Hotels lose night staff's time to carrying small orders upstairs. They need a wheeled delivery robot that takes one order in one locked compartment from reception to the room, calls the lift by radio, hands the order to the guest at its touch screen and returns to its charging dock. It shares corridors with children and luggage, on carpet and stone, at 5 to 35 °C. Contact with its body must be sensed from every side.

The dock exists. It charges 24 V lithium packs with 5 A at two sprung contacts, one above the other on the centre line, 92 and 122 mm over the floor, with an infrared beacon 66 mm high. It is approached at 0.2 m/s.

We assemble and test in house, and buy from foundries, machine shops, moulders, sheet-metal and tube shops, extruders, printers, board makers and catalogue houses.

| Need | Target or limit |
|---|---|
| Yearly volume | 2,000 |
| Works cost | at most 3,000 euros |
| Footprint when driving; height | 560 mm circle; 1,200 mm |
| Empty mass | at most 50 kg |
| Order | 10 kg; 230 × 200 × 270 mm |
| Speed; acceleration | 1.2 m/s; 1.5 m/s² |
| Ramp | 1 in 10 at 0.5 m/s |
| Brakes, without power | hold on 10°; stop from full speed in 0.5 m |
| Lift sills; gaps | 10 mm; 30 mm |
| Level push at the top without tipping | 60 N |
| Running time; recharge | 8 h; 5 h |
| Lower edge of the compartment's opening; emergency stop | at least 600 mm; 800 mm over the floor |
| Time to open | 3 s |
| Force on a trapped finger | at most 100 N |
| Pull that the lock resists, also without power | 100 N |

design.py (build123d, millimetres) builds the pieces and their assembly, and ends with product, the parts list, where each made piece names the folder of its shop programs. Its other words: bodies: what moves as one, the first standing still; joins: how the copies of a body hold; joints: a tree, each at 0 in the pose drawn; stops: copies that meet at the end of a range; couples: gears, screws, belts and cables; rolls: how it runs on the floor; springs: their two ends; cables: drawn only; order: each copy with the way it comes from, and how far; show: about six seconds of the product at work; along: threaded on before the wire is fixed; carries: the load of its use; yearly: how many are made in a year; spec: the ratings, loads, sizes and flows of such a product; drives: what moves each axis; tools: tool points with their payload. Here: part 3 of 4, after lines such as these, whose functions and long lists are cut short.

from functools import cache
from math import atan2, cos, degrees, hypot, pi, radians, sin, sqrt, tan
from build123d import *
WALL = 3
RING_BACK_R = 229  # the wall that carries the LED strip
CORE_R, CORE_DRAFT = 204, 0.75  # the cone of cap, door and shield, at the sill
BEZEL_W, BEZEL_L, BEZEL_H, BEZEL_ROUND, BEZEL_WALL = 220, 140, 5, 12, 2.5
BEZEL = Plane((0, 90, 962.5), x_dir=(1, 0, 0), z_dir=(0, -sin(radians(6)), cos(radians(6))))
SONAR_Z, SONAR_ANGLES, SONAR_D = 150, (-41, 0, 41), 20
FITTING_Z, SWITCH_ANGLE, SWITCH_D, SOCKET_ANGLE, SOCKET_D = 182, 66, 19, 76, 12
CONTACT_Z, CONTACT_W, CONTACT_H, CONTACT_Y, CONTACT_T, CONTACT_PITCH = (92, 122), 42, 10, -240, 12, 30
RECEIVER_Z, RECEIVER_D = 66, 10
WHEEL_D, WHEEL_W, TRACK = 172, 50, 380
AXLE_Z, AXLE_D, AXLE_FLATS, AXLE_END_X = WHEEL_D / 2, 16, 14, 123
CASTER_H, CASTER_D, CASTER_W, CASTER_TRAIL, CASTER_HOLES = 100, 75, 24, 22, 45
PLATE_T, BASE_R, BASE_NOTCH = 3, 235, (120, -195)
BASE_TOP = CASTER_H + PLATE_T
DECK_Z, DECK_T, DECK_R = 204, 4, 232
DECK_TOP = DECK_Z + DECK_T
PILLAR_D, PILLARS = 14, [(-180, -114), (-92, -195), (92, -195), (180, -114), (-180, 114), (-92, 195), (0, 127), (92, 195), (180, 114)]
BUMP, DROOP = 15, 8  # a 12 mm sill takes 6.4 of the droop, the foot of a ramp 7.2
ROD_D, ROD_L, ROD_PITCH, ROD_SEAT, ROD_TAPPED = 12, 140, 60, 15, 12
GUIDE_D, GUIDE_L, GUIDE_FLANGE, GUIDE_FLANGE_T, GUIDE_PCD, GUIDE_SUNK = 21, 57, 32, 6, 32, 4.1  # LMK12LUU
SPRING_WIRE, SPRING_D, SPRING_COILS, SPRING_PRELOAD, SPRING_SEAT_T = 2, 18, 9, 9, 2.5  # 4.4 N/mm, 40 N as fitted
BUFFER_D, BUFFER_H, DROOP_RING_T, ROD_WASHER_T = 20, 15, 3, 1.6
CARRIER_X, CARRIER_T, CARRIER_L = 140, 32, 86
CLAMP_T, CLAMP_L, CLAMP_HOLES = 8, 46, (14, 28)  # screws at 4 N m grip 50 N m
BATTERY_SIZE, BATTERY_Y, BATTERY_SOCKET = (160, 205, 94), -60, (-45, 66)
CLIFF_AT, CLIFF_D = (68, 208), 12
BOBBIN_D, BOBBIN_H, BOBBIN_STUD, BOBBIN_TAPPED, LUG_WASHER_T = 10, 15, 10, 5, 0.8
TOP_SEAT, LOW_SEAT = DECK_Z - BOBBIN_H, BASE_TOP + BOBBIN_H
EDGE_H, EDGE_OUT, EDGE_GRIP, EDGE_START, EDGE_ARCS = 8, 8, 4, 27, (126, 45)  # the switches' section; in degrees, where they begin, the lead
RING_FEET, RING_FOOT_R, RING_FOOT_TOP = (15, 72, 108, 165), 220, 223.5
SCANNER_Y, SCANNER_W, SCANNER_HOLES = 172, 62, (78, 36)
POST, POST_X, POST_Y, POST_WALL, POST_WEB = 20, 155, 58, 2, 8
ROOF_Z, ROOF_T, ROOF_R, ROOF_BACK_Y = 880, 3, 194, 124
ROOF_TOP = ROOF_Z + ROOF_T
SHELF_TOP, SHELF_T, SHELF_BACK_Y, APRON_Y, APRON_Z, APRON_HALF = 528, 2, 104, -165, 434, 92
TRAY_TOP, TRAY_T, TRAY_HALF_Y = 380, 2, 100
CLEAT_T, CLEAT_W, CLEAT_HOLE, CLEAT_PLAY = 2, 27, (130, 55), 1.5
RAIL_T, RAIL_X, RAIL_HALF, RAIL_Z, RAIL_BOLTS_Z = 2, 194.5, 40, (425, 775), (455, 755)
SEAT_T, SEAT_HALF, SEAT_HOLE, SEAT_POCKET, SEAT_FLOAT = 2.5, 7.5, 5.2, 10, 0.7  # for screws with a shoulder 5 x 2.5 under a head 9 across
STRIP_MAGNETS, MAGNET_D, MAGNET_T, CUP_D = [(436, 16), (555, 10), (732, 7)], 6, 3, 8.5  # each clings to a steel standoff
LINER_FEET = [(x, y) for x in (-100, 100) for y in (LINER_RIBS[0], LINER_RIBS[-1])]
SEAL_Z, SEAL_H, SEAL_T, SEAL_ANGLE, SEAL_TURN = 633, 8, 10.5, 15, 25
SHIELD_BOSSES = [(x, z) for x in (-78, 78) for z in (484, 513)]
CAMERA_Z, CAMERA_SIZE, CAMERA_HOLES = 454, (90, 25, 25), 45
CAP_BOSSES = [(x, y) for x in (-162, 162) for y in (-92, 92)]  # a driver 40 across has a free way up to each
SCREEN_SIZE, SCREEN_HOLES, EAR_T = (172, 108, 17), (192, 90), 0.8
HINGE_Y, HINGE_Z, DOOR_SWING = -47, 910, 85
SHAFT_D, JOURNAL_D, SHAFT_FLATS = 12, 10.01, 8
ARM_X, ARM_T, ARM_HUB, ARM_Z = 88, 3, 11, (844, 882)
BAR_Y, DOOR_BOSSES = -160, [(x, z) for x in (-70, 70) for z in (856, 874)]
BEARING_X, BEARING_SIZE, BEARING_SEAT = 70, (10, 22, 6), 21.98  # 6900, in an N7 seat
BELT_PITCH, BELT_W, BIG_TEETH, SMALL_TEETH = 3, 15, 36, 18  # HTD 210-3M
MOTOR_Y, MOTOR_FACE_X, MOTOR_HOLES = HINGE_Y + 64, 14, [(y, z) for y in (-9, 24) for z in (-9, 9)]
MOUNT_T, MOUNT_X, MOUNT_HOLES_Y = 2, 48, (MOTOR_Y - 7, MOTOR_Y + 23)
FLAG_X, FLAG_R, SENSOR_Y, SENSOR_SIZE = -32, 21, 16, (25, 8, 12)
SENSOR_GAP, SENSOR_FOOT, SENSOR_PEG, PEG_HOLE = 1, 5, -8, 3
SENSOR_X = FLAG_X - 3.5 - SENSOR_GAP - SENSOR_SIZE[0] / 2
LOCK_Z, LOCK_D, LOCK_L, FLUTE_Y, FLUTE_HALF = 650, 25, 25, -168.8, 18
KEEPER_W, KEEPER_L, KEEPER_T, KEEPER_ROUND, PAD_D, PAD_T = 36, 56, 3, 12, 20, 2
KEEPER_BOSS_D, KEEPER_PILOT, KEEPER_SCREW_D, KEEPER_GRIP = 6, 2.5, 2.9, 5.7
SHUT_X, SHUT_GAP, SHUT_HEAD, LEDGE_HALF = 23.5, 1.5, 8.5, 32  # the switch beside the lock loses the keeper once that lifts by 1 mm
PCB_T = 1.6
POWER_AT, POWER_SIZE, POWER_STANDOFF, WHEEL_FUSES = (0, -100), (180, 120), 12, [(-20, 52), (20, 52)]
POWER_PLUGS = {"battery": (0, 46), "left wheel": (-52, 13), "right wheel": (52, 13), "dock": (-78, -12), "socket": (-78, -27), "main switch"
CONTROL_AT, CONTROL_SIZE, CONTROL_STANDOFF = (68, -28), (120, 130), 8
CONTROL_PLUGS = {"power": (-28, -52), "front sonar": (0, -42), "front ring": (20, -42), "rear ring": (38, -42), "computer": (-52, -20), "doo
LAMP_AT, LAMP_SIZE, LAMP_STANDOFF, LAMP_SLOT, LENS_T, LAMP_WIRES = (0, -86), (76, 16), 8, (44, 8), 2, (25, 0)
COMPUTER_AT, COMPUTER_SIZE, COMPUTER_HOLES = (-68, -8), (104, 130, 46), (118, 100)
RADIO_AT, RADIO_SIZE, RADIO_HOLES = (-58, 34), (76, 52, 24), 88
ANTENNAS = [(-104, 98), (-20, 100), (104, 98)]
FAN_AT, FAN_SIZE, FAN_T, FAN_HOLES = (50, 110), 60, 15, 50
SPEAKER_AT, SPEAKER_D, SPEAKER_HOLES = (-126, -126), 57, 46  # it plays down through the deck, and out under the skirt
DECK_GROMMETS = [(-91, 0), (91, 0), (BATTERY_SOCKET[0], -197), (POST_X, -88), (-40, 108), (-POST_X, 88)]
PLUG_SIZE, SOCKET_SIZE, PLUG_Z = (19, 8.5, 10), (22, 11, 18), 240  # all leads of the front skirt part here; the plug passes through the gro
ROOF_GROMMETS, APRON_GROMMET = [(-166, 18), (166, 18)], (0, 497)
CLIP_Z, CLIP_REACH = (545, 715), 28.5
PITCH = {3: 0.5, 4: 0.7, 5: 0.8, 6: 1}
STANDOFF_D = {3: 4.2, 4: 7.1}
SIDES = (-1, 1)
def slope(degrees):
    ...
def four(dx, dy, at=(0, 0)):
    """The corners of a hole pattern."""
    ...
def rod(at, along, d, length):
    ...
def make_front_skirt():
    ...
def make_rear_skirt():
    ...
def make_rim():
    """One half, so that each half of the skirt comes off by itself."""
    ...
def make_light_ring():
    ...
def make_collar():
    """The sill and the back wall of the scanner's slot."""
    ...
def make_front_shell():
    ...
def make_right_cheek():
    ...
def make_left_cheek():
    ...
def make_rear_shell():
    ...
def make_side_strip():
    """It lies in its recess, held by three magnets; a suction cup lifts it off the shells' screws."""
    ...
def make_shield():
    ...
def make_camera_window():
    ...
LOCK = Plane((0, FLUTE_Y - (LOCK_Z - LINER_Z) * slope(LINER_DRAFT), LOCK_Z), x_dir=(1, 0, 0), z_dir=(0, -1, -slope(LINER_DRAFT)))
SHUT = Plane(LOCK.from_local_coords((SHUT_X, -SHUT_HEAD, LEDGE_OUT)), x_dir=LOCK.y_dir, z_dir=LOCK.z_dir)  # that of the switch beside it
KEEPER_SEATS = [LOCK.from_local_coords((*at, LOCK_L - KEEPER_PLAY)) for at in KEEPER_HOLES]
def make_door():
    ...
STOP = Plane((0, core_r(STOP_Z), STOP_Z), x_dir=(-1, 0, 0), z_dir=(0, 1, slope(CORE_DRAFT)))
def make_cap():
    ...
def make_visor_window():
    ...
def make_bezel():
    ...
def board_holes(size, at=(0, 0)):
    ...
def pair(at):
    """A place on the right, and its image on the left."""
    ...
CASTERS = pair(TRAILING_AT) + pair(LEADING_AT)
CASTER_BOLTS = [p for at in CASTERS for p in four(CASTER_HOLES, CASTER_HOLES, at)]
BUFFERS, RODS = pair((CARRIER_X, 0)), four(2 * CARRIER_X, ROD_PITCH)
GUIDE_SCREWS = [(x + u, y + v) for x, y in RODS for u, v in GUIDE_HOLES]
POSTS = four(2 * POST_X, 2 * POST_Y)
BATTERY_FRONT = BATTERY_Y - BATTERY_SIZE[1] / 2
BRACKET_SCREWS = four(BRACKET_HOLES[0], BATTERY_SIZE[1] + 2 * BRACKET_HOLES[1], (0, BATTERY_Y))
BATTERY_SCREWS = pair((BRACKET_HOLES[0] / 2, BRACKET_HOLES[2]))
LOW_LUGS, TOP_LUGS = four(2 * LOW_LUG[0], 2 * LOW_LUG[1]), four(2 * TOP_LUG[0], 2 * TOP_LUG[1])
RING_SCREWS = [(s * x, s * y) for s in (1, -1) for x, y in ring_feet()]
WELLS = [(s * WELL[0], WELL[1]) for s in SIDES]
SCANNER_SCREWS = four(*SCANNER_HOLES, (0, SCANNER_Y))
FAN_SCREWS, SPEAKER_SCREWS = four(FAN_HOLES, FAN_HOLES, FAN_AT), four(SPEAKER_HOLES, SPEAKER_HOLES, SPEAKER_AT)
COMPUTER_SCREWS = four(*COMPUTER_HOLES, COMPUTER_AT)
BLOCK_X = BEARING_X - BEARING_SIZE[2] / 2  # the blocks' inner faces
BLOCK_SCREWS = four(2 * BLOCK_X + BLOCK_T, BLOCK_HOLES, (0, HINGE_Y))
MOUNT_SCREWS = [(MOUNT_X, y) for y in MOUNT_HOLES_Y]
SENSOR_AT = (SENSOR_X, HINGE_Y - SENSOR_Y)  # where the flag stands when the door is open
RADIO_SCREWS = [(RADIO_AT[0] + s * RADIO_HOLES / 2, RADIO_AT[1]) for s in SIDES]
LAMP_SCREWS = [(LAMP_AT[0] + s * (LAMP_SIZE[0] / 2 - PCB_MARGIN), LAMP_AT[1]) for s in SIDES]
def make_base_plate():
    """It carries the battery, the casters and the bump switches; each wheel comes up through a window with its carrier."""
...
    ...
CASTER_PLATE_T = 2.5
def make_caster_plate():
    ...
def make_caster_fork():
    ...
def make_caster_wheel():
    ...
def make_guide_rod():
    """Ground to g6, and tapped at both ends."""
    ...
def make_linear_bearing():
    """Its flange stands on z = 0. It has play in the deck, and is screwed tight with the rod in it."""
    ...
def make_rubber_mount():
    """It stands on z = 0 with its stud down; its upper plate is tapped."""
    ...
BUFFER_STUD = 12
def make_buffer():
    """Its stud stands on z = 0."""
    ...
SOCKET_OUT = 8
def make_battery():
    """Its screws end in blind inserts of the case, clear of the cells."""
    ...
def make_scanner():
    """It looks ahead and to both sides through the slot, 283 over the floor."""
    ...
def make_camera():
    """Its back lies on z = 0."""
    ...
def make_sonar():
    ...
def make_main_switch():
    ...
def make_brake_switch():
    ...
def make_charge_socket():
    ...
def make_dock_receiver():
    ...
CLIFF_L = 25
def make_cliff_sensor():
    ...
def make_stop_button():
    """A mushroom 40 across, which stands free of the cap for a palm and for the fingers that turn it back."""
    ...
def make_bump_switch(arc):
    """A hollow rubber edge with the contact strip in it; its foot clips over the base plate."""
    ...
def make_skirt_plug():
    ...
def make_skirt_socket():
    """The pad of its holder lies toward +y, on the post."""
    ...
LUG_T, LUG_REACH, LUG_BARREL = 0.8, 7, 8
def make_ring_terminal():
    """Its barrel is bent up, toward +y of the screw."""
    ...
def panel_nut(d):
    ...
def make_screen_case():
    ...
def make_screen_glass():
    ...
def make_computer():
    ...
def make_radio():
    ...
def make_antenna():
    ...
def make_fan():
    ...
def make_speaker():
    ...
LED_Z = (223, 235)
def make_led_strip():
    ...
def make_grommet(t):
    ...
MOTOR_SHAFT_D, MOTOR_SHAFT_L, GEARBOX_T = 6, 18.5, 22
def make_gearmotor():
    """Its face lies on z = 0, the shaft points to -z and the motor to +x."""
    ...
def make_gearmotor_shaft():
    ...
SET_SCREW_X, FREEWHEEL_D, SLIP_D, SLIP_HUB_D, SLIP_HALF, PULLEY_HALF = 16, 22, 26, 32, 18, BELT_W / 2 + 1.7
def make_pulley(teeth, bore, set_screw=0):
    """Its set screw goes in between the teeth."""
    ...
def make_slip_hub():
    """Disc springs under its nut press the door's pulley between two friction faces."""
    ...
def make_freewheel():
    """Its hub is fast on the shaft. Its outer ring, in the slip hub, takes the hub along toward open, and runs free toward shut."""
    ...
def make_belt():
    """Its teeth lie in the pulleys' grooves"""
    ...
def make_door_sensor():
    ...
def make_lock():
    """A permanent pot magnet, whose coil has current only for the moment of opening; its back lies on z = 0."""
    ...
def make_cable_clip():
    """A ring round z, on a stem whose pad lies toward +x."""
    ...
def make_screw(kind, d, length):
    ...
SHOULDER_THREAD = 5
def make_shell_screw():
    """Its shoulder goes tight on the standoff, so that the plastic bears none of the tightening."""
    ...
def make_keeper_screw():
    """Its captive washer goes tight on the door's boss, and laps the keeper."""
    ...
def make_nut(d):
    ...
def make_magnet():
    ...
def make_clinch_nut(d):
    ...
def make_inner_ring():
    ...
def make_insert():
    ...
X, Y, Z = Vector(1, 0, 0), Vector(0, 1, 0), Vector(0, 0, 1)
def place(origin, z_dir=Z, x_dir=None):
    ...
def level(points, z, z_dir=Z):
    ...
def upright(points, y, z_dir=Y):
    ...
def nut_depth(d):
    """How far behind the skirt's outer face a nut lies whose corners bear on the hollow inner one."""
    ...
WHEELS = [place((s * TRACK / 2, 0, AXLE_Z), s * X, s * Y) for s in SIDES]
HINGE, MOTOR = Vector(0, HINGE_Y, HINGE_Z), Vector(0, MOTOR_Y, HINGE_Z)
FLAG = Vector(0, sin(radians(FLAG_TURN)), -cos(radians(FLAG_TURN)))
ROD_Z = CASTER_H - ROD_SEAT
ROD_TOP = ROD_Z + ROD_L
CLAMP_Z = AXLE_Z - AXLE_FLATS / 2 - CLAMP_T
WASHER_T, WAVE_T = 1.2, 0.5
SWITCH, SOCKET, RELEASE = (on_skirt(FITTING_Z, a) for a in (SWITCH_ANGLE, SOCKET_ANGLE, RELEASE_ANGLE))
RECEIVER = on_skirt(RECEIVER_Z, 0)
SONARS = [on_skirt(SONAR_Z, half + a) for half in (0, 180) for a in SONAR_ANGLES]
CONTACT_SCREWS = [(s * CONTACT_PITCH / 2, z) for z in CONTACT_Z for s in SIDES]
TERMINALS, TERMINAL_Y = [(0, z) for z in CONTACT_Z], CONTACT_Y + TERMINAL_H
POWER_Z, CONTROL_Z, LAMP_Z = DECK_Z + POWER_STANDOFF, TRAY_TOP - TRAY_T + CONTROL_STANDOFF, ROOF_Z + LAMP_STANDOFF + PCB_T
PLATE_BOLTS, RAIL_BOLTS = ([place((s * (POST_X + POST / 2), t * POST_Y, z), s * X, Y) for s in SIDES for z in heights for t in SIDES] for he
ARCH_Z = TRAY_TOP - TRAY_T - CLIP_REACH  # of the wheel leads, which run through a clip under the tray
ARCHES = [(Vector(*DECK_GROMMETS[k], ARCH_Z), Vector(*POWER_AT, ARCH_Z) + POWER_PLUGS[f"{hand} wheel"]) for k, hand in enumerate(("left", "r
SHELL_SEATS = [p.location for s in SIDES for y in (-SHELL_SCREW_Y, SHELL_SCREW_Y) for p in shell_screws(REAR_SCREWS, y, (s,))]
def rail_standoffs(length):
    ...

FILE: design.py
if __name__ == "__main__":
    rim, front_edge, ring, led_strip, strip = make_rim(), make_bump_switch(EDGE_ARCS[1]), make_light_ring(), make_led_strip(), make_side_strip()
    rail, post, pillar, stop_post, buffer = make_side_rail(), make_frame_post(), make_pillar(), make_stop_post(), make_buffer()
    stator, rotor, wheel_seal, tyre = make_wheel_stator(), make_wheel_rotor(), make_wheel_seal(), make_tyre()
    carrier, clamp, guide_rod, guide, spring = make_carrier(), make_axle_clamp(), make_guide_rod(), make_linear_bearing(), make_wheel_spring()
    spring_seat, droop_ring, rod_washer = sleeve(24, 13, SPRING_SEAT_T), sleeve(20, 11.6, DROOP_RING_T), sleeve(18, 6.4, ROD_WASHER_T)
    mount, lug_washer, cleat, shell_screw, magnet = make_rubber_mount(), sleeve(9, 4.3, LUG_WASHER_T), make_cleat(), make_shell_screw(), make_magnet()
    caster_plate, caster_fork, caster_wheel = make_caster_plate(), make_caster_fork(), make_caster_wheel()
    contact, lug, wave_washer, bracket = make_dock_contact(), make_ring_terminal(), sleeve(9, 4.3, WAVE_T), make_battery_bracket()
    seal, clip, spacer = make_sill_seal(), make_cable_clip(), make_shaft_spacer()
    sonar, sonar_nut, cliff_sensor, cliff_nut = make_sonar(), panel_nut(SONAR_D), make_cliff_sensor(), panel_nut(CLIFF_D)
    switch_nut, camera, antenna, sensor = panel_nut(SWITCH_D), make_camera(), make_antenna(), make_door_sensor()
    block, inner_ring, outer_ring = make_bearing_block(), make_inner_ring(), sleeve(BEARING_SIZE[1], 13.9, BEARING_SIZE[2])
    insert, washer, keeper_screw = make_insert(), sleeve(15, 5.3, WASHER_T), make_keeper_screw()
    deck_grommet, plate_grommet = make_grommet(DECK_T), make_grommet(ROOF_T)
    standoff = cache(lambda d, length: sleeve(STANDOFF_D[d], d, length))
    button, cap_screw, tapping = (lambda d, length, kind=kind: make_screw(kind, d, length) for kind in ("ISO7380", "ISO4762", "TAPPING"))
    assembly = Compound(children=[
        Pos() * make_base_plate(),  # Base plate-1
        *[p * make_clinch_nut(6) for p in level(CASTER_BOLTS, BASE_TOP)],  # Chassis nut
        *[p * make_clinch_nut(5) for p in level(BRACKET_SCREWS, CASTER_H, -Z)],  # Bracket nut
        *[p * make_clinch_nut(4) for p in level(LOW_LUGS, CASTER_H, -Z)],  # Skirt nut
        *[Pos(x, y) * caster_plate for x, y in CASTERS],  # Caster plate
        *[Pos(x, y) * Rot(0, 0, 180) * caster_fork for x, y in CASTERS],  # Caster fork
        *[place((x, y - CASTER_TRAIL, CASTER_D / 2), X) * caster_wheel for x, y in CASTERS],  # Caster wheel
        *[p * cap_screw(6, 12) for p in level(CASTER_BOLTS, CASTER_H - CASTER_PLATE_T, -Z)],  # Caster screw
        *[p * cliff_sensor for p in level(pair(CLIFF_AT), CASTER_H, -Z)],  # Cliff sensor
        *[p * cliff_nut for p in level(pair(CLIFF_AT), BASE_TOP, -Z)],  # Cliff nut
        *[p * pillar for p in level(PILLARS, BASE_TOP)],  # Pillar
        *[p * stop_post for p in level(BUFFERS, DECK_Z - STOP_POST_L)],  # Stop post
        *[p * buffer for p in level(BUFFERS, DECK_Z - STOP_POST_L)],  # Buffer
        *[p * button(6, 16) for p in level(PILLARS, CASTER_H, -Z) + level(PILLARS + BUFFERS, DECK_TOP)],  # Chassis screw
        *[p * guide for p in level(RODS, DECK_TOP)],  # Linear bearing
        *[p * cap_screw(4, 8) for p in level(GUIDE_SCREWS, GUIDE_TOP - GUIDE_SUNK)],  # Bearing screw
        *[Pos(s * CARRIER_X, 0, AXLE_Z) * carrier for s in SIDES],  # Carrier
        *[p * guide_rod for p in level(RODS, ROD_Z)],  # Guide rod
        *[p * button(6, 16) for p in level(RODS, AXLE_Z + CARRIER_LOW, -Z)],  # Carrier screw
        *[p * spring for p in level(RODS, CASTER_H)],  # Wheel spring
        *[p * spring_seat for p in level(RODS, CASTER_H + SPRING_L)],  # Spring washer
        *[p * droop_ring for p in level(RODS, GUIDE_TOP + DROOP)],  # Droop ring
        *[p * rod_washer for p in level(RODS, ROD_TOP)],  # Rod washer
        *[p * button(6, 12) for p in level(RODS, ROD_TOP + ROD_WASHER_T)],  # Rod screw
        *[p * stator for p in WHEELS],  # Wheel stator
        *[p * rotor for p in WHEELS],  # Wheel rotor
        *[p * wheel_seal for p in WHEELS],  # Wheel seal
        *[p * tyre for p in WHEELS],  # Tyre
        *[Pos(s * CARRIER_X, 0, CLAMP_Z) * clamp for s in SIDES],  # Axle clamp
        *[p * cap_screw(6, 20) for s in SIDES for p in level(four(*CLAMP_HOLES, (s * CARRIER_X, 0)), CLAMP_Z, -Z)],  # Clamp screw
        Pos(0, BATTERY_Y, BASE_TOP) * make_battery(),  # Battery-1
        *[Pos(0, BATTERY_Y, BASE_TOP) * Rot(0, 0, a) * Pos(0, -BATTERY_SIZE[1] / 2) * bracket for a in (0, 180)],  # Battery bracket
        *[Pos(0, 0, BASE_TOP) * p * button(5, 10) for p in upright(BATTERY_SCREWS, BATTERY_FRONT - PLATE_T, -Y)],  # Battery screw
        *[p * button(5, 10) for p in level(BRACKET_SCREWS, BASE_TOP + PLATE_T)],  # Bracket screw
        Pos() * make_deck(),  # Deck-1
        *[p * deck_grommet for p in level(DECK_GROMMETS, DECK_Z)],  # Deck grommet
        *[place((x, y, DECK_TOP), Z, X * x) * post for x, y in POSTS],  # Frame post
        *[p * button(5, 16) for p in level(POSTS, DECK_Z, -Z) + level(POSTS, ROOF_TOP)],  # Post screw
        *[p * standoff(3, POWER_STANDOFF) for p in level(board_holes(POWER_SIZE, POWER_AT), DECK_Z)],  # Deck standoff
        Pos(*POWER_AT, POWER_Z) * make_power_board(),  # Power board-1
        Pos(*CONTROL_AT, CONTROL_Z) * make_control_board(),  # Control board-1
        place((*LAMP_AT, LAMP_Z), -Z, X) * make_lamp_board(),  # Lamp board-1
        *[p * standoff(3, CONTROL_STANDOFF) for p in level(board_holes(CONTROL_SIZE, CONTROL_AT), TRAY_TOP - TRAY_T) + level(LAMP_SCREWS, ROOF_Z)],  # Board standoff
        *[p * button(3, 6) for p in level(board_holes(POWER_SIZE, POWER_AT), POWER_Z + PCB_T) + level(board_holes(CONTROL_SIZE, CONTROL_AT), CONTROL_Z + PCB_T) + level(LAMP_SCREWS, LAMP_Z)],  # Board screw
        Pos(0, SCANNER_Y, DECK_TOP) * make_scanner(),  # Laser scanner-1
        *[p * button(4, 8) for p in level(SCANNER_SCREWS, DECK_TOP + 3)],  # Scanner screw
        Pos(*FAN_AT, DECK_TOP) * make_fan(),  # Fan-1
        *[p * button(4, 20) for p in level(FAN_SCREWS, DECK_TOP + FAN_T)],  # Fan screw
        Pos(*SPEAKER_AT, DECK_TOP) * make_speaker(),  # Speaker-1
        *[p * button(4, 6) for p in level(SPEAKER_SCREWS, DECK_TOP + 2)],  # Speaker screw
        Pos() * make_front_skirt(),  # Front skirt-1
        Pos() * make_rear_skirt(),  # Rear skirt-1
        *[p * mount for p in level(TOP_LUGS, TOP_SEAT) + level(LOW_LUGS, BASE_TOP)],  # Rubber mount
        *[p * lug_washer for p in level(TOP_LUGS, TOP_SEAT - WALL, -Z) + level(LOW_LUGS, LOW_SEAT + WALL)],  # Lug washer
        *[p * make_nut(4) for p in level(TOP_LUGS, TOP_SEAT - WALL - LUG_WASHER_T, -Z)],  # Lug nut
        *[p * button(4, 8) for p in level(TOP_LUGS, DECK_TOP) + level(LOW_LUGS, LOW_SEAT + WALL + LUG_WASHER_T)],  # Skirt screw
        Rot(0, 0, EDGE_START) * make_bump_switch(EDGE_ARCS[0]),  # Bump switch-1
        *[Rot(0, 0, a) * front_edge for a in (180 + EDGE_START, -EDGE_START - EDGE_ARCS[1])],  # Front bump switch
        Pos(*DECK_GROMMETS[3], PLUG_Z) * make_skirt_plug(),  # Skirt plug-1
        Pos(*DECK_GROMMETS[3], PLUG_Z + PLUG_SIZE[2]) * make_skirt_socket(),  # Skirt socket-1
        *[Rot(0, 0, a) * rim for a in (180, 0)],  # Rim
        *[p.location * sonar for p in SONARS],  # Ultrasonic sensor
        *[p.offset(nut_depth(SONAR_D)).location * sonar_nut for p in SONARS],  # Ultrasonic nut
        SWITCH.location * make_main_switch(),  # Main switch-1
        RELEASE.location * make_brake_switch(),  # Brake switch-1
        *[p.offset(nut_depth(SWITCH_D)).location * switch_nut for p in (SWITCH, RELEASE)],  # Switch nut
        SOCKET.location * make_charge_socket(),  # Charge socket-1
        SOCKET.offset(nut_depth(SOCKET_D)).location * panel_nut(SOCKET_D),  # Socket nut-1
        RECEIVER.location * make_dock_receiver(),  # Dock receiver-1
        RECEIVER.offset(nut_depth(RECEIVER_D)).location * panel_nut(RECEIVER_D),  # Receiver nut-1
        *[p * contact for p in upright(TERMINALS, CONTACT_Y, -Y)],  # Dock contact
        *[p * button(4, 8) for p in upright(CONTACT_SCREWS, CONTACT_Y + WALL)],  # Contact screw
        *[place((x, TERMINAL_Y, z), Y, -X) * lug for x, z in TERMINALS],  # Ring terminal
        *[p * wave_washer for p in upright(TERMINALS, TERMINAL_Y + LUG_T)],  # Terminal washer
        *[p * button(4, 8) for p in upright(TERMINALS, TERMINAL_Y + LUG_T + WAVE_T)],  # Terminal screw
        *[Rot(0, 0, a) * ring for a in (0, 180)],  # Light ring
        *[Rot(0, 0, a) * led_strip for a in (0, 180)],  # LED strip
        *[p * button(4, 20) for p in level(RING_SCREWS, RING_FOOT_TOP)],  # Ring screw
        Pos() * make_collar(),  # Collar-1
        *[p * button(4, 8) for p in level(WELLS, DECK_TOP + WALL)],  # Collar screw
        *[p * Pos(0, 0, -POST - TRAY_T) * Rot(180, 0, 0) * make_clinch_nut(5) for p in PLATE_BOLTS],  # Frame nut
        *[p * button(5, 25) for p in PLATE_BOLTS],  # Frame bolt
        *[p * Pos(0, 0, RAIL_T) * button(5, 10) for p in RAIL_BOLTS],  # Frame screw
        *[Pos(0, 0, z) * cleat for z in (TRAY_TOP - TRAY_T, SHELF_TOP - SHELF_T)],  # Cleat
        *[p * make_clinch_nut(4) for z in (TRAY_TOP, SHELF_TOP) for p in level(CLEAT_SCREWS, z)],  # Cleat nut
        *[p * button(4, 6) for z in (TRAY_TOP - TRAY_T, SHELF_TOP - SHELF_T) for p in level(CLEAT_SCREWS, z - CLEAT_T, -Z)],  # Cleat screw
        Pos() * make_tray(),  # Tray-1
        *[p * make_clinch_nut(3) for p in level(COMPUTER_SCREWS, TRAY_TOP - TRAY_T, -Z)],  # Tray nut
        Pos(*COMPUTER_AT, TRAY_TOP) * make_computer(),  # Computer-1
        *[p * button(3, 6) for p in level(COMPUTER_SCREWS, TRAY_TOP + 2)],  # Computer screw
        Pos() * make_shelf(),  # Shelf-1
        Pos() * make_liner(),  # Liner-1
        *[p * tapping(4.2, 13) for p in level(LINER_FEET, SHELF_TOP - SHELF_T, -Z)],  # Liner screw
        *[Pos(0, 0, SEAL_Z) * Rot(0, 0, s * SEAL_TURN) * seal for s in SIDES],  # Sill seal
        LOCK.location * make_lock(),  # Door lock-1
        place(LOCK.offset(-WALL).origin, -LOCK.z_dir) * button(4, 8),  # Lock screw-1
        SHUT.location * sensor,  # Shut sensor-1
        place(SHUT.offset(-WALL).origin, -SHUT.z_dir) * button(3, 12),  # Shut screw-1
        SHUT.offset(SENSOR_FOOT).location * make_nut(3),  # Shut nut-1
        upright([APRON_GROMMET], APRON_Y)[0] * make_grommet(SHELF_T),  # Apron grommet-1
        *[p * camera for p in (place((0, APRON_Y, CAMERA_Z), -Y, X), FLOOR_CAMERA.location)],  # Depth camera
        *[p * button(3, 6) for p in upright(CAMERA_SCREWS, APRON_Y + SHELF_T) + [FLOOR_CAMERA.location * p for p in level(pair((CAMERA_HOLES / 2, 0)), -ROOF_T, -Z)]],  # Camera screw
        Pos() * make_shield(),  # Shield-1
        Pos() * make_camera_window(),  # Camera window-1
        *[p * tapping(4.2, 13) for p in upright(SHIELD_BOSSES, APRON_Y + SHELF_T)],  # Shield screw
        *[Rot(0, 0, a) * rail for a in (180, 0)],  # Side rail
        *[p * standoff(4, 16) for p in rail_standoffs(16)],  # Long standoff
        *[p * standoff(4, 10) for p in rail_standoffs(10)],  # Middle standoff
        *[p * standoff(4, 8) for p in rail_standoffs(8)],  # Short standoff
        *[p * standoff(4, 7) for p in rail_standoffs(7)],  # Top standoff
        *[p * clip for p in [place((x, y, z), Z, X * x) for x, y in ROOF_GROMMETS for z in CLIP_Z] + [place((a + b) / 2, b - a, Z) for a, b in ARCHES]],  # Cable clip
        Pos() * make_roof(),  # Roof-1
        *[p * make_clinch_nut(3) for p in level([SENSOR_AT, *RADIO_SCREWS], ROOF_Z, -Z)],  # Roof nut
        *[p * make_clinch_nut(4) for p in level(MOUNT_SCREWS, ROOF_Z, -Z)],  # Mount nut
        *[p * plate_grommet for p in level(ROOF_GROMMETS, ROOF_Z)],  # Plate grommet
        place((*LAMP_AT, ROOF_Z), -Z, X) * make_lamp_lens(),  # Lamp lens-1
        Pos(*RADIO_AT, ROOF_TOP) * make_radio(),  # Radio-1
        *[p * button(3, 8) for p in level(RADIO_SCREWS, ROOF_TOP + 3)],  # Radio screw
        *[p * antenna for p in level(ANTENNAS, ROOF_TOP)],  # Antenna
        Pos(*SENSOR_AT, ROOF_TOP) * sensor,  # Door sensor-1
        Pos(*SENSOR_AT, ROOF_TOP + SENSOR_FOOT) * button(3, 10),  # Sensor screw-1
        *[place(HINGE + s * BLOCK_X * X, -s * X, -s * Y) * block for s in SIDES],  # Bearing block
        *[place(HINGE + s * BLOCK_X * X, s * X) * outer_ring for s in SIDES],  # Bearing outer ring
        *[place(HINGE + s * BLOCK_X * X, s * X) * inner_ring for s in SIDES],  # Bearing inner ring
        *[p * button(4, 10) for p in level(BLOCK_SCREWS, ROOF_Z, -Z)],  # Block screw
        place(HINGE, X, Y) * make_door_shaft(),  # Door shaft-1
        place(HINGE, X, FLAG.cross(X)) * make_freewheel(),  # Freewheel-1
        place(HINGE, X, FLAG.cross(X)) * make_slip_hub(),  # Slip hub-1
        place(HINGE, X, FLAG.cross(X)) * make_pulley(BIG_TEETH, SLIP_D),  # Door pulley-1
        place(HINGE + SET_SCREW_X * X + FLAG * (SHAFT_D / 2 - FLAT_DEPTH + 6), FLAG) * make_screw("ISO4026", 4, 6),  # Door set screw-1
        place(HINGE + FLAG_X * X + FLAG * FLAG_R, FLAG) * cap_screw(4, 25),  # Flag screw-1
        place(HINGE + FLAG_X * X + FLAG * (SHAFT_D / 2 - FLAT_DEPTH), FLAG, X) * make_nut(4),  # Flag nut-1
        Pos() * make_motor_mount(),  # Motor mount-1
        *[p * button(4, 8) for p in level(MOUNT_SCREWS, ROOF_TOP + MOUNT_T)],  # Mount screw
        place(MOTOR + MOTOR_FACE_X * X, X, Y) * make_gearmotor(),  # Door motor-1
        place(MOTOR + MOTOR_FACE_X * X, X, Y) * make_gearmotor_shaft(),  # Door motor shaft-1
        *[place((MOTOR_FACE_X - MOUNT_T, y, z), -X) * button(3, 6) for y, z in MOTOR_SCREWS],  # Motor screw
        place(MOTOR, X, Y) * make_pulley(SMALL_TEETH, MOTOR_SHAFT_D + 0.02, 3),  # Motor pulley-1
        place(MOTOR + Z * (MOTOR_SHAFT_D / 2 + 3.5)) * make_screw("ISO4026", 3, 4),  # Motor set screw-1
        place(HINGE, X, Y) * make_belt(),  # Belt-1
        *[place(HINGE + s * SPACER_X * X, s * X) * spacer for s in SIDES],  # Shaft spacer
        Pos() * make_door_carrier(),  # Door carrier-1
        *[place(HINGE + s * (ARM_X + ARM_T) * X, s * X) * washer for s in SIDES],  # Fork washer
        *[place(HINGE + s * (ARM_X + ARM_T + WASHER_T) * X, s * X) * cap_screw(5, 10) for s in SIDES],  # Fork screw
        Pos() * make_door(),  # Door-1
        LOCK.offset(LOCK_L).location * make_keeper(),  # Keeper-1
        LOCK.offset(LOCK_L + KEEPER_T).location * rod((0, 0, 0), Z, PAD_D, PAD_T),  # Keeper pad-1
        *[place(seat, Y, X) * keeper_screw for seat in KEEPER_SEATS],  # Keeper screw
        *[p * tapping(4.2, 13) for p in upright(DOOR_BOSSES, BAR_Y + ARM_T)],  # Door screw
        Pos() * make_cap(),  # Cap-1
        Pos() * make_visor_window(),  # Visor window-1
        STOP.location * make_stop_button(),  # Stop button-1
        STOP.offset(-WALL - (22 / 2 + 3.5) ** 2 / (2 * CORE_R)).location * panel_nut(22),  # Stop nut-1
        *[p * insert for p in level(CAP_BOSSES, ROOF_TOP, -Z)],  # Cap insert
        *[p * button(5, 10) for p in level(CAP_BOSSES, ROOF_Z, -Z)],  # Cap screw
        BEZEL.location * make_bezel(),  # Bezel-1
        BEZEL.location * make_screen_case(),  # Screen case-1
        BEZEL.offset(-BEZEL_WALL - 1.5).location * make_screen_glass(),  # Screen glass-1
        *[BEZEL.location * p * tapping(2.9, 6.5) for p in level(four(*SCREEN_HOLES), -BEZEL_H - WALL - EAR_T, -Z)],  # Screen screw
        Pos() * make_front_shell(),  # Front shell-1
        Pos() * make_rear_shell(),  # Rear shell-1
        Pos() * make_left_cheek(),  # Left cheek-1
        Pos() * make_right_cheek(),  # Right cheek-1
        *[p * shell_screw for p in SHELL_SEATS],  # Shell screw
        *[Rot(0, 0, a) * strip for a in (180, 0)],  # Side strip
        *[place((s * (RAIL_X + n), 0, z), s * X) * magnet for s in SIDES for z, n in STRIP_MAGNETS],  # Strip magnet
    ])


# ================================================================ Harness
BEND = 4  # in cable diameters
RED, GREY, BLUE, SHEATH = "#b3261e rubber", "#8a8d90 rubber", "#2a5db0 rubber", "black rubber"


def stations(d, corners, body="frame"):
    """Where a cable that runs straight from corner to corner enters and leaves each bend."""
    corners = [Vector(c) for c in corners]
    ways = [(b - a).normalized() for a, b in zip(corners, corners[1:])]
    points = [(corners[0], ways[0])]
    for corner, before, after in zip(corners[1:], ways, ways[1:]):
        back = BEND * d * slope(before.get_angle(after) / 2)
        points += [(corner - before * back, before), (corner + after * back, after)]
    return [[body, [round(v, 2) for v in at], [round(v, 4) for v in way]] for at, way in [*points, (corners[-1], ways[-1])]]


def lead(d, finish, *corners):
    return {"d": d, "finish": finish, "through": stations(d, corners)}


def plug(name, z, dx=0, control=False):
    """Down from height z onto a plug of the power board or the control board."""
    (x, y), at, top = (CONTROL_PLUGS[name], CONTROL_AT, CONTROL_Z) if control else (POWER_PLUGS[name], POWER_AT, POWER_Z)
    return [(at[0] + x + dx, at[1] + y, height) for height in (z, top + PCB_T)]


def port(k, side, reach=30):
    """Into the computer's k-th socket, at its front (-1) or rear (1)."""
    x, y = COMPUTER_AT[0] + 24 * k - 36, COMPUTER_AT[1] + side * (COMPUTER_SIZE[1] / 2 - 2)
    return [(x, y + side * reach, TRAY_TOP + 18), (x, y, TRAY_TOP + 18)]


def trunk(side, k, *heights):
    """Place k of six in the bundle that rises inside the left (0) or right (1) rail."""
    x, y = ROOF_GROMMETS[side]
    return [(x + 6.5 * cos(k * pi / 3), y + 6.5 * sin(k * pi / 3), z) for z in heights]


def grommet(k, dx, dy, *heights):
    return [(DECK_GROMMETS[k][0] + dx, DECK_GROMMETS[k][1] + dy, z) for z in heights]


def behind(plane, *depths, at=(0, 0)):
    return [plane.from_local_coords((*at, -depth)) for depth in depths]


def screen_port(x, y):
    return behind(BEZEL, BEZEL_WALL + SCREEN_SIZE[2] + 23, BEZEL_WALL + SCREEN_SIZE[2], at=(x, y))

def wheel_lead(k, hand, s):
    """It slides in its grommet; the tall arch over the deck takes up the wheel's travel."""
    below = stations(8, [(s * (TRACK / 2 - 50), 0, AXLE_Z), *grommet(k, 0, 0, AXLE_Z, 150)], f"{hand} carrier")
    return {"d": 8, "finish": SHEATH, "through": below + stations(8, [*grommet(k, 0, 0, DECK_TOP, ARCH_Z), *plug(f"{hand} wheel", ARCH_Z)])}


def edge_tail(angle, *heights):
    """Over or under the foot of a bump switch, at that angle from +x."""
    r = BASE_R - EDGE_GRIP / 2
    return [(r * cos(radians(angle)), r * sin(radians(angle)), z) for z in heights]


def parted(d, finish, dx, below, above):
    """A lead of the front skirt: up to the plug, and on from the socket."""
    return lead(d, finish, *below[:-1], *grommet(3, dx, 0, below[-1], PLUG_Z)), lead(d, finish, *grommet(3, dx, 0, SOCKET_TOP, above[0]), *above[1:])


def chained(sonar, k, *corners):
    """A sensor's lead, which ends at one of the bus's sockets in the back of the middle sonar."""
    return lead(3, GREY, *corners, *behind(sonar, 50, 20, at=(5 * cos(k * pi / 4), 5 * sin(k * pi / 4))))


def ring_lead(name, y, z, front):
    x, down = sqrt((RING_BACK_R + 0.6) ** 2 - y * y), plug(name, 420, control=True)
    return lead(2.5, GREY, (x, y, LED_Z[1]), (x, y, z), (176, front, z), (down[0][0], front, z), (down[0][0], front, 420), *down)


def lock_lead(finish, s):
    x, y, z = 1.25 * s, FLUTE_Y - 6, APRON_GROMMET[1] + 1.25 * s
    return lead(1.6, finish, (x, y, LOCK_Z - LOCK_D / 2), (x, y, z), (x, -120, z), *plug("lock", z, x, control=True))


EDGE_LOW, EDGE_TOP = (CASTER_H + (PLATE_T + s * EDGE_H) / 2 for s in SIDES)
SOCKET_TOP = PLUG_Z + PLUG_SIZE[2] + SOCKET_SIZE[2]
SCANNER_PORT = (SCANNER_Y - SCANNER_W / 2 - 10, DECK_TOP + 26)
PACK_Y, PACK_Z = BATTERY_FRONT - SOCKET_OUT, BASE_TOP + BATTERY_SOCKET[1]
LUG_ENDS = [(x, TERMINAL_Y + LUG_BARREL, z + LUG_REACH) for x, z in TERMINALS]
STUB_Y, SENSOR_HEAD = RADIO_AT[1] + RADIO_SIZE[1] / 2 + 6, SENSOR_X + SHUT_HEAD
MOTOR_END = (MOTOR_FACE_X + 13, MOTOR_Y + 73, HINGE_Z)
LAMP_PADS = (LAMP_AT[0] + LAMP_WIRES[0], LAMP_AT[1])

# Rails
#   24 V, 50 A    battery, for 10 s (25 A for good), on 6 mm2. The main switch's second pole works the pack's own output switch, so that all rails are dead when it is off.
#                 Charged at 5 A from the dock contacts or the socket, through a diode each and F3
#   24 V, 21 A    each wheel at its peak (8.3 A rated), through its own fuse (F1, F2), relay (K1, K2) and 2.5 mm2. The coils lie in series with the main switch,
#                 the stop button's first contact, the brake switch's second pole and a transistor of the controller. The controller first charges the drivers through
#                 Q4 and the PTC R4, for 0.5 s, and closes the relays only if both wheel voltages have risen; by these it also sees a welded contact or a blown fuse.
#                 With the relays open, D5 and D6 still take braking current back to the battery
#   24 V, 1 A     brakes and door drive, through the main switch and the stop button's second contact
#   24 V, 5 A     electronics, through F4 and the main switch
#   12 V, 2 A     twice, converters U1 and U2 of the power board: screen and scanner; computer and fan
#   12 V, 2 A     converter U6 of the control board: light ring, lamp, door lock, door sensors
#   5 V, 2 A      converter U7 of the control board: sensor bus, and 3.3 V for the logic; cameras and radio take 5 V from the computer's USB
#   At the dock   the controller opens K1 and K2, switches U1, U6 and the fan off, and puts the sensors and the computer to sleep; the radio's USB port stays live, and a call wakes them
# Drives and sensors
#   wheel motors and encoders      their own drivers, on their rails and CAN; wheel leads
#   wheel brakes                   Q2 of the power board lifts them; wheel leads. Stop button, main switch, watchdog or a flat battery let the springs close them:
#                                  2 x 5 N m stop the laden robot from 1.2 m/s in 0.35 to 0.45 m, and hold it on 10 degrees from a friction of 0.38
#   brake switch                   with its key turned, one pole lifts the brakes for pushing, through F6, and the other drops the relays; stop button and main switch
#                                  still close them. With the pack flat, a service pack in the charge socket feeds it; its lead
#   door motor and its encoder     bridge U4 and a timer of the control board, through F5; door motor lead
#   door lock                      transistor Q2 of the control board, for a second at each opening, with a diode across the coil; its two leads
#   door sensors, shut and open    inputs of the control board; one lead each. Unless the shut sensor sees the keeper on the lock, the door opens again and the robot stays
#   stop button                    two contacts, as above; the controller reads the second; stop lead
#   sonars, cliff sensors, dock receiver    RS485 of the control board; a branch to each half of the skirt
#   bump switches                  analogue inputs of the control board, which also see a broken lead; one lead for the leading one, one for the two front ones in series
#   scanner, cameras, radio        ports of the computer; one lead each
#   fan, speaker                   12 V of the power board; amplifier of the screen
cables = [
    *[lead(5, finish, (BATTERY_SOCKET[0] + 3.6 * s, PACK_Y, PACK_Z), *grommet(2, 3.6 * s, 0, PACK_Z, 290), (3.6 * s, -120, 290), (0, POWER_AT[1] + POWER_PLUGS["battery"][1] + 3.6 * s, 293 + 4 * s), (0, POWER_AT[1] + POWER_PLUGS["battery"][1] + 3.6 * s, POWER_Z + PCB_T)) for s, finish in ((1, RED), (-1, SHEATH))],
    wheel_lead(0, "left", -1), wheel_lead(1, "right", 1),
    # Front skirt
    *parted(3, GREY, -7.5, [*behind(SONARS[1], 20, 56, at=(0, 5)), (30, -188, 182), (94, -174, 182), 182], [286, (140, -128, 300), (68, -150, 355), (68, -150, 425), *plug("front sonar", 425, control=True)]),
    *parted(3, RED, -4.2, [LUG_ENDS[1], (0, -212, LUG_ENDS[1][2]), (24, -206, 172), (96, -175, 172), 172], [292, *plug("dock", 280, 2.5)]),
    *parted(3, SHEATH, -0.9, [LUG_ENDS[0], (0, -212, LUG_ENDS[0][2]), (34, -208, 163), (98, -176, 163), 163], [312, *plug("dock", 304, -2.5)]),
    *parted(4, SHEATH, 2.9, [*behind(SWITCH, 30, 50), 176], [324, *plug("main switch", 324)]),
    *parted(4, SHEATH, 7.2, [*behind(SOCKET, 18, 34), 184], [340, *plug("socket", 336)]),
    lead(2, GREY, *grommet(3, 2.9, -4, SOCKET_TOP, 278), (110, -175, 278), *grommet(2, 0, -7, 278, PACK_Z - 6), (BATTERY_SOCKET[0], PACK_Y, PACK_Z - 4)),
    # Bump switches and brake switch
    lead(2, GREY, *edge_tail(250, EDGE_LOW, 88), (-50, -190, 94), (50, -190, 94), *edge_tail(290, 88, EDGE_LOW)),
    lead(2, GREY, *edge_tail(-29, EDGE_TOP, 150), *grommet(3, 5, -8, 150, 340), (110, -112, 360), (110, -112, 412), *plug("front bumper", 412, control=True)),
    lead(2, GREY, *edge_tail(151, EDGE_TOP, 150), *grommet(5, -5, 8, 150, 226), (-110, 76, 226), (-60, 70, 245), (-60, 112, 330), (-60, 112, 452), *plug("rear bumper", 452, control=True)),
    lead(4, SHEATH, *behind(RELEASE, 30, 50), *grommet(5, -2.9, 0, 176, 240), (-118, 66, 240), (-60, 30, 320), *plug("brake switch", 320)),
    # Sensors and electronics
    chained(SONARS[1], 4, *behind(SONARS[0], 20, 50)), chained(SONARS[1], 0, *behind(SONARS[2], 20, 50)), chained(SONARS[1], 6, *behind(RECEIVER, 18, 32), (14, -212, 85), (14, -200, 115), (0, -180, 125)),
    chained(SONARS[4], 4, *behind(SONARS[3], 20, 50)), chained(SONARS[4], 0, *behind(SONARS[5], 20, 50)),
    *[chained(SONARS[4], k, *[(x, y, CASTER_H + CLIFF_L + rise) for rise in (0, 18)], (x / 2, 190, 143)) for (x, y), k in zip(pair(CLIFF_AT), (7, 5))],
    lead(3, GREY, *behind(SONARS[4], 20, 72, at=(0, 5)), *grommet(4, 0, 0, 155, 445), *plug("rear sonar", 445, control=True)),
    lead(2.5, RED, *[(FAN_AT[0] - 16, y, DECK_TOP + 8) for y in (FAN_AT[1] - FAN_SIZE / 2, -30)], (FAN_AT[0] - 16, -30, 258), *plug("fan", 258)),
    lead(3, SHEATH, (-3.5, *SCANNER_PORT), (-3.5, 70, SCANNER_PORT[1]), (-3.5, 20, 270), *plug("scanner", 270)),
    lead(4.5, BLUE, (3, *SCANNER_PORT), (3, 108, SCANNER_PORT[1]), (3, 108, TRAY_TOP + 18), *port(3, 1)),
    ring_lead("front ring", -20, 254, -130), ring_lead("rear ring", 20, 250, -124),
    lead(4, SHEATH, *port(2, -1, 50)[::-1], (-56, -143, TRAY_TOP - 10), *plug("computer", 300)),
    lead(3, GREY, *port(3, -1, 25)[::-1], (-4, -96, 428), *plug("computer", 428, control=True)),
    lead(3.4, SHEATH, (0, APRON_Y - 4, CAMERA_Z), (0, -135, CAMERA_Z), (-80, -135, 440), *port(1, -1, 40)),
    lead(7, SHEATH, *plug("controller", 440)[::-1], *plug("power", 440, control=True)),
    lock_lead(RED, 1), lock_lead(SHEATH, -1),
    lead(2.5, GREY, *[SHUT.from_local_coords((-x, 0, SENSOR_FOOT / 2)) for x in (SENSOR_SIZE[0] / 2, 90)], (6, -180, 502), (6, -112, 502), *plug("shut", 502, control=True)),
    # Left trunk
    lead(4, SHEATH, *port(0, 1)[::-1], (-104, 85, 450), *trunk(0, 0, 450, 902), (RADIO_AT[0] - RADIO_SIZE[0] / 2, 18, 902)),
    lead(4.5, BLUE, *port(1, 1)[::-1], (-80, 85, 462), *trunk(0, 1, 462, 916), *screen_port(-30, -15)),
    lead(3.5, SHEATH, *plug("screen", 335)[::-1], *trunk(0, 3, 335, 922), *screen_port(-50, -10)),
    lead(3, RED, (*SPEAKER_AT, DECK_TOP + 26), (*SPEAKER_AT, 320), (SPEAKER_AT[0], -20, 320), *trunk(0, 2, 320, 914), *screen_port(-70, -5)),
    lead(2.5, GREY, *[(SENSOR_HEAD, SENSOR_AT[1] - 1, z) for z in (ROOF_TOP + SENSOR_SIZE[2], 921)], (SENSOR_HEAD, -14, 921), *trunk(0, 4, 908, 474), *plug("open", 474, control=True)),
    # Right trunk
    lead(4, SHEATH, MOTOR_END, (MOTOR_END[0], 112, HINGE_Z), (125, 112, HINGE_Z), *trunk(1, 2, HINGE_Z, 430), *plug("door motor", 430, control=True)),
    lead(2.5, RED, (*LAMP_PADS, LAMP_Z), (*LAMP_PADS, 919), (56, -12, 922), *trunk(1, 4, 910, 440), *plug("lamp", 440, control=True)),
    lead(4, SHEATH, *behind(STOP, 40, 66), (120, 100, 922), *trunk(1, 1, 922, 300), (125, -20, 300), *plug("stop", 300)),
    lead(3.4, SHEATH, *behind(FLOOR_CAMERA, -4, 18), (40, 128, 918), (142, 114, 916), (140, 30, 916), *trunk(1, 3, 918, 466), (-56, 92, 466), *port(2, 1, 37)),
    # Antennas
    lead(2, SHEATH, (-82, STUB_Y, 895), (-82, 76, 895), (-72, ANTENNAS[0][1], 888), (ANTENNAS[0][0] + 15, ANTENNAS[0][1], 888)),
    lead(2, SHEATH, (-58, STUB_Y, 895), (-58, ANTENNAS[1][1], 888), (ANTENNAS[1][0] - 15, ANTENNAS[1][1], 888)),
    lead(2, SHEATH, (-34, STUB_Y, 895), (-34, 78, 894), (10, 80, 887), (60, ANTENNAS[2][1], 887), (ANTENNAS[2][0] - 15, ANTENNAS[2][1], 887)),
]


# ================================================================ Product
def each(name, *numbers):
    """Copies by number: each("Pin", 3) is the first three, each("Pin", 4, 6) the fourth to the sixth."""
    first, last = numbers if len(numbers) == 2 else (1, numbers[0])
    return [f"{name}-{k}" for k in range(first, last + 1)]


def put(copies, way=None, travel=30, **more):
    return {"put": [copies] if isinstance(copies, str) else copies, **({"from": [round(v, 4) for v in way], "travel": travel} if way else {}), **more}


def group(name, steps, way, travel):
    return [{"group": name, "steps": steps}, put("@" + name, way, travel)]


def thread(d, start, end, male=False, pitch=None):
    return {"male": male, "d": d, "pitch": pitch or PITCH[d], "from": list(start), "to": list(end)}


def made(name, material, finish, **more):
    return {name: {"folder": name.lower().replace(" ", "_"), "material": material, "finish": finish, **more}}


def bought(name, what, finish, material, grams, **more):
    return {name: {"bought": what, "finish": finish, "material": material, "grams": grams, **more}}


def end_threads(d, length, depth, start=0):
    return [thread(d, (0, 0, start), (0, 0, start + depth)), thread(d, (0, 0, start + length), (0, 0, start + length - depth))]


WHITE, BLACK, DARK = "#f6f4f0 plastic", "#141416 plastic", "#2b2a2e paint"
HUB_WHEEL = "servo hub motor wheel 172 x 50, 24 V 200 W, 7 N m (18 peak), with spring-applied 5 N m brake (24 V 5 W), 4096-count encoder and CAN driver, IP65"
CASTER = "swivel caster 75 x 24, polyurethane wheel, ball-bearing swivel, 40 kg"
GEARMOTOR = "self-locking worm gear motor 24 V 6 W, 18 rpm, 1 N m, with Hall encoder"
SLIP_PULLEY = "timing pulley HTD 36-3M-15 on a friction slip hub set to 2 N m, bore 22"
SAFETY_EDGE = "clip-on safety edge 8 x 8 for 3 mm plate, 10 N, 24 V 10 mA"
CONNECTOR = "latching in-line connector, 12 poles, 30 V 8 A, with self-adhesive holder"
SCREEN = "7 inch touch panel computer with amplifier, 12 V 5 W"
# Machine and set screws have a thread-locking patch, which their names leave out
STANDARD = {
    "CLINCH M6": ["Chassis nut"], "CLINCH M5": ["Bracket nut", "Frame nut"], "CLINCH M4": ["Skirt nut", "Mount nut", "Cleat nut"], "CLINCH M3": ["Tray nut", "Roof nut"], "INSERT M5x8": ["Cap insert"], "ISO4032 M4": ["Flag nut", "Lug nut"], "ISO4032 M3": ["Shut nut"],
    "BEARING 6900": ["Bearing outer ring", "Bearing inner ring"], "ISO7089 M12": ["Spring washer"], "ISO7089 M4": ["Lug washer"], "DIN137 M4": ["Terminal washer"], "MAGNET 6x3": ["Strip magnet"],
    "STANDOFF M3x12": ["Deck standoff"], "STANDOFF M3x8": ["Board standoff"], "STANDOFF M4x16": ["Long standoff"], "STANDOFF M4x10": ["Middle standoff"], "STANDOFF M4x8": ["Short standoff"], "STANDOFF M4x7": ["Top standoff"],
    "ISO4762 M6x12": ["Caster screw"], "ISO4762 M6x20": ["Clamp screw"], "ISO4762 M5x10": ["Fork screw"], "ISO4762 M4x25": ["Flag screw"], "ISO4762 M4x8": ["Bearing screw"],
    "ISO7380 M6x16": ["Chassis screw", "Carrier screw"], "ISO7380 M6x12": ["Rod screw"], "ISO7380 M5x25": ["Frame bolt"], "ISO7380 M5x16": ["Post screw"], "ISO7380 M5x10": ["Cap screw", "Battery screw", "Bracket screw", "Frame screw"],
    "ISO7380 M4x20": ["Fan screw", "Ring screw"], "ISO7380 M4x10": ["Block screw"], "ISO7380 M4x8": ["Scanner screw", "Skirt screw", "Contact screw", "Terminal screw", "Collar screw", "Mount screw", "Lock screw"], "ISO7380 M4x6": ["Speaker screw", "Cleat screw"],
    "ISO7380 M3x12": ["Shut screw"], "ISO7380 M3x10": ["Sensor screw"], "ISO7380 M3x8": ["Radio screw"], "ISO7380 M3x6": ["Board screw", "Computer screw", "Camera screw", "Motor screw"],
    "ISO4026 M4x6": ["Door set screw"], "ISO4026 M3x4": ["Motor set screw"], "TAPPING 4.2x13": ["Shield screw", "Door screw", "Liner screw"], "TAPPING 2.9x6.5": ["Screen screw"],
}
pieces = {
    **made("Front skirt", "ABS", WHITE), **made("Rear skirt", "ABS", WHITE), **made("Collar", "ABS", WHITE),
    **made("Front shell", "ABS", WHITE), **made("Rear shell", "ABS", WHITE), **made("Left cheek", "ABS", WHITE), **made("Right cheek", "ABS", WHITE),
    **made("Rim", "rubber EPDM", "black rubber"), **made("Side strip", "ABS", BLACK),
    **made("Shield", "PC", BLACK), **made("Camera window", "PC", BLACK), **made("Visor window", "PC", "#2b2a2e plastic"),
    **made("Light ring", "PC", "#a8f0f8 plastic"), **made("Door", "PC", "#0b463b plastic"),
    **made("Cap", "PC-ABS", DARK), **made("Bezel", "PC-ABS", DARK), **made("Liner", "ABS", "#d8dcda plastic"),
    **made("Sill seal", "foam", "black rubber"), **made("Lamp lens", "acrylic", "clear"),
    **made("Base plate", "mild steel S235", "black paint"), **made("Deck", "mild steel S235", "zinc steel"), **made("Roof", "aluminium 5052-H32", "aluminium"),
    **made("Pillar", "free-cutting steel 11SMnPb30", "zinc steel", threads=end_threads(6, DECK_Z - BASE_TOP, TAPPED_DEPTH)),
    **made("Stop post", "free-cutting steel 11SMnPb30", "zinc steel", threads=end_threads(6, STOP_POST_L, TAPPED_DEPTH)),
    **made("Wheel spring", "spring steel", "zinc steel"), **made("Cleat", "galvanised steel DX51D", "zinc steel"),
    **made("Carrier", "aluminium 6061-T6", "aluminium"), **made("Axle clamp", "structural steel S355", "zinc steel"),
    **made("Battery bracket", "galvanised steel DX51D", "zinc steel"), **made("Dock contact", "brass C360", "nickel"),
    **made("Frame post", "aluminium 6063-T6", "aluminium"), **made("Tray", "galvanised steel DX51D", "zinc steel"), **made("Shelf", "galvanised steel DX51D", "zinc steel"), **made("Side rail", "galvanised steel DX51D", "zinc steel"),
    **made("Door shaft", "stainless steel 303", "stainless steel", threads=[*end_threads(5, 2 * SHAFT_HALF, 12, -SHAFT_HALF), thread(4, *[(s * 6 * FLAG.Y, s * 6 * FLAG.Z, FLAG_X) for s in SIDES])]), **made("Bearing block", "aluminium 6061-T6", "aluminium"),
    **made("Shaft spacer", "stainless steel 304", "stainless steel"), **made("Keeper", "mild steel S235", "zinc steel"),
    **made("Door carrier", "mild steel S235", "black paint"), **made("Motor mount", "galvanised steel DX51D", "zinc steel"),
    **made("Power board", "FR4", "green plastic"), **made("Control board", "FR4", "green plastic"), **made("Lamp board", "FR4", "white plastic"),
    **bought("Wheel stator", HUB_WHEEL, "steel", "steel", 2000), **bought("Wheel rotor", HUB_WHEEL, "dark grey paint", "aluminium", 1300), **bought("Wheel seal", HUB_WHEEL, "black rubber", "rubber NBR", 2), **bought("Tyre", HUB_WHEEL, "black rubber", "rubber", 500),
    **bought("Caster plate", CASTER, "zinc steel", "steel", 160), **bought("Caster fork", CASTER, "zinc steel", "steel", 170), **bought("Caster wheel", CASTER, "black plastic", "polyurethane", 120),
    **bought("Guide rod", "hardened and chromed linear shaft 12 g6 x 140, both ends tapped M6", "chrome", "hardened shaft steel", 118, threads=end_threads(6, ROD_L, ROD_TAPPED)),
    **bought("Linear bearing", "sealed linear ball bearing LMK12LUU, 12 x 21 x 57, with square flange", "steel", "bearing steel 100Cr6", 100),
    **bought("Droop ring", "rubber washer 11.6 x 20 x 3", "black rubber", "rubber NBR", 1), **bought("Rod washer", "large washer ISO 7093, 6.4 x 18 x 1.6", "zinc steel", "steel", 3),
    **bought("Rubber mount", "rubber bobbin mount 10 x 15, M4 stud and M4 socket, 2.5 N/mm in shear", "black rubber", "rubber NR", 4, threads=[thread(4, (0, 0, 0), (0, 0, -BOBBIN_STUD), True), thread(4, (0, 0, BOBBIN_H), (0, 0, BOBBIN_H - BOBBIN_TAPPED))]),
    **bought("Shell screw", "low-head shoulder screw M4 x 5, shoulder 5 x 2.5, pan head 9 x 1.2", "zinc steel", "steel", 1.2, threads=[thread(4, (0, 0, -SEAT_T), (0, 0, -SEAT_T - SHOULDER_THREAD), True)]),
    **bought("Buffer", "rubber buffer 20 x 15 with M6 stud", "black rubber", "rubber NR", 11, threads=[thread(6, (0, 0, 0), (0, 0, BUFFER_STUD), True)]),
    **bought("Battery", "lithium battery pack 24 V 23 Ah, 25 A (50 A for 10 s), with protection board, thermistor and remote output switch, in a case with a socket, two pins and two M5 inserts", "#24509a plastic", "lithium cells", 5000, threads=[thread(5, (x, -BATTERY_SIZE[1] / 2, z), (x, 9 - BATTERY_SIZE[1] / 2, z)) for x, z in BATTERY_SCREWS]),
    **bought("Cliff sensor", "infrared distance sensor M12 with RS485, 5 V 0.1 W", "black plastic", "ABS", 10, threads=[thread(CLIFF_D, (0, 0, 0), (0, 0, -14), True, 1)]),
    **bought("Cliff nut", "panel nut M12 x 1", "nickel", "brass", 3, threads=[thread(CLIFF_D, (0, 0, 0), (0, 0, -3.5), pitch=1)]),
    **bought("Dock receiver", "infrared beacon receiver M10 with RS485, 5 V 0.1 W", "#cfcdc8 plastic", "ABS", 6, threads=[thread(RECEIVER_D, (0, 0, 0), (0, 0, -14), True, 1)]),
    **bought("Receiver nut", "panel nut M10 x 1", "black plastic", "PA6", 1, threads=[thread(RECEIVER_D, (0, 0, 0), (0, 0, -3.5), pitch=1)]),
    **bought("Bump switch", f"{SAFETY_EDGE}, 520 long, with 8k2 end resistor", "black rubber", "rubber EPDM", 42),
    **bought("Front bump switch", f"{SAFETY_EDGE}, 185 long, one of a pair with 8k2 end resistor", "black rubber", "rubber EPDM", 15),
    **bought("Skirt plug", CONNECTOR, "black plastic", "PA6", 3), **bought("Skirt socket", CONNECTOR, "black plastic", "PA6", 6),
    **bought("Ring terminal", "angled ring terminal M4, 1.5 mm2", "nickel", "copper", 1),
    **bought("Laser scanner", "270 degree laser scanner, 12 V 4 W", "#1c2a40 plastic", "aluminium", 280),
    **bought("Depth camera", "USB depth camera with inertial sensor, 5 V 2 W", "dark grey paint", "aluminium", 75, threads=[thread(3, (x, 0, 0), (x, 0, 6)) for x, _ in CAMERA_SCREWS]),
    **bought("Ultrasonic sensor", "ultrasonic sensor M20 with RS485, 5 V 0.1 W", "#cfcdc8 plastic", "ABS", 14, threads=[thread(SONAR_D, (0, 0, 0), (0, 0, -12), True, 1)]),
    **bought("Ultrasonic nut", "panel nut M20 x 1", "black plastic", "PA6", 2, threads=[thread(SONAR_D, (0, 0, 0), (0, 0, -3.5), pitch=1)]),
    **bought("Computer", "fanless navigation computer 12 V 15 W, with a USB port that stays live in sleep and wakes it", "black paint", "aluminium", 950),
    **bought("Radio", "Wi-Fi, mobile data and lift radio unit, USB 5 V 2 W", "dark grey paint", "aluminium", 130), **bought("Antenna", "self-adhesive puck antenna", "black plastic", "ABS", 15),
    **bought("Screen case", SCREEN, "zinc steel", "steel", 330), **bought("Screen glass", SCREEN, "#a9c8ea plastic", "glass", 70),
    **bought("Speaker", "loudspeaker 57 mm, 4 ohm 3 W", "black paint", "steel", 90), **bought("Fan", "fan 60 x 15, 12 V 1 W", "black plastic", "PBT-GF30", 35),
    **bought("LED strip", "self-adhesive addressable RGB LED strip 12 V 2 W", "white plastic", "polyimide", 14),
    **bought("Main switch", "latching push switch 19 mm, two poles, 24 V 5 A", "stainless steel", "stainless steel", 22, threads=[thread(SWITCH_D, (0, 0, 0), (0, 0, -14), True, 1)]),
    **bought("Brake switch", "key switch 19 mm, two changeover poles, key trapped when turned, 24 V 3 A", "stainless steel", "stainless steel", 35, threads=[thread(SWITCH_D, (0, 0, 0), (0, 0, -14), True, 1)]),
    **bought("Switch nut", "panel nut M19 x 1", "nickel", "brass", 4, threads=[thread(SWITCH_D, (0, 0, 0), (0, 0, -3.5), pitch=1)]),
    **bought("Charge socket", "DC charging socket 12 mm, 30 V 8 A", "nickel", "brass", 9, threads=[thread(SOCKET_D, (0, 0, 0), (0, 0, -14), True, 1)]),
    **bought("Socket nut", "panel nut M12 x 1", "nickel", "brass", 3, threads=[thread(SOCKET_D, (0, 0, 0), (0, 0, -3.5), pitch=1)]),
    **bought("Stop button", "emergency stop switch 22 mm, 40 mm mushroom, latching, turn to release, two NC contacts, 24 V 3 A", "#c0281e plastic", "PA6", 45, threads=[thread(22, (0, 0, 0), (0, 0, -14), True, 1)]),
    **bought("Stop nut", "panel nut M22 x 1", "black plastic", "PA6", 2, threads=[thread(22, (0, 0, 0), (0, 0, -3.5), pitch=1)]),
    **bought("Door motor", GEARMOTOR, "zinc steel", "steel", 175, threads=[thread(3, (*p, 0), (*p, 7)) for p in MOTOR_HOLES]), **bought("Door motor shaft", GEARMOTOR, "steel", "steel", 9),
    **bought("Door pulley", SLIP_PULLEY, "aluminium", "aluminium", 18), **bought("Slip hub", SLIP_PULLEY, "blackened steel", "steel", 55),
    **bought("Freewheel", "roller freewheel with bearings and set-screw hub, 12 x 22, 12 N m", "steel", "steel", 75, threads=[thread(4, (0, 12, SET_SCREW_X), (0, SHAFT_D / 2, SET_SCREW_X))]),
    **bought("Motor pulley", "timing pulley HTD 18-3M-15, bore 6", "aluminium", "aluminium", 9, threads=[thread(3, (0, 7, 0), (0, MOTOR_SHAFT_D / 2, 0))]),
    **bought("Belt", "timing belt HTD 210-3M-15", "black rubber", "rubber", 8),
    **bought("Door sensor", "inductive proximity switch NPN, 12 V 10 mA, 2.5 mm", "#e08a1e plastic", "PBT-GF30", 6),
    **bought("Shut sensor", "inductive proximity switch NPN, top sensing, 12 V 10 mA, 2.5 mm", "#e08a1e plastic", "PBT-GF30", 6),
    **bought("Door lock", "permanent holding magnet 25 x 25, 150 N, with release coil 12 V 3 W", "zinc steel", "steel", 75, threads=[thread(4, (0, 0, 0), (0, 0, 6))]),
    **bought("Keeper pad", "rubber pad 20 x 2, adhesive on both faces", "black rubber", "rubber EPDM", 1),
    **bought("Keeper screw", "pan-head tapping screw 2.9 x 6.5 with captive washer 9 x 0.8", "zinc steel", "steel", 0.9, threads=[thread(KEEPER_SCREW_D, (0, 0, 0), (0, 0, -KEEPER_GRIP), True, -1.1)]),
    **bought("Fork washer", "large washer ISO 7093, 5.3 x 15 x 1.2", "zinc steel", "steel", 1.5), **bought("Cable clip", "self-adhesive stand-off cable clip for a 19 mm bundle", "white plastic", "PA6", 1),
    **bought("Deck grommet", "rubber grommet 28 x 23, for 4 mm plate", "black rubber", "rubber", 3), **bought("Plate grommet", "rubber grommet 28 x 23, for 3 mm plate", "black rubber", "rubber", 3),
    **bought("Apron grommet", "rubber grommet 28 x 23, for 2 mm plate", "black rubber", "rubber", 3),
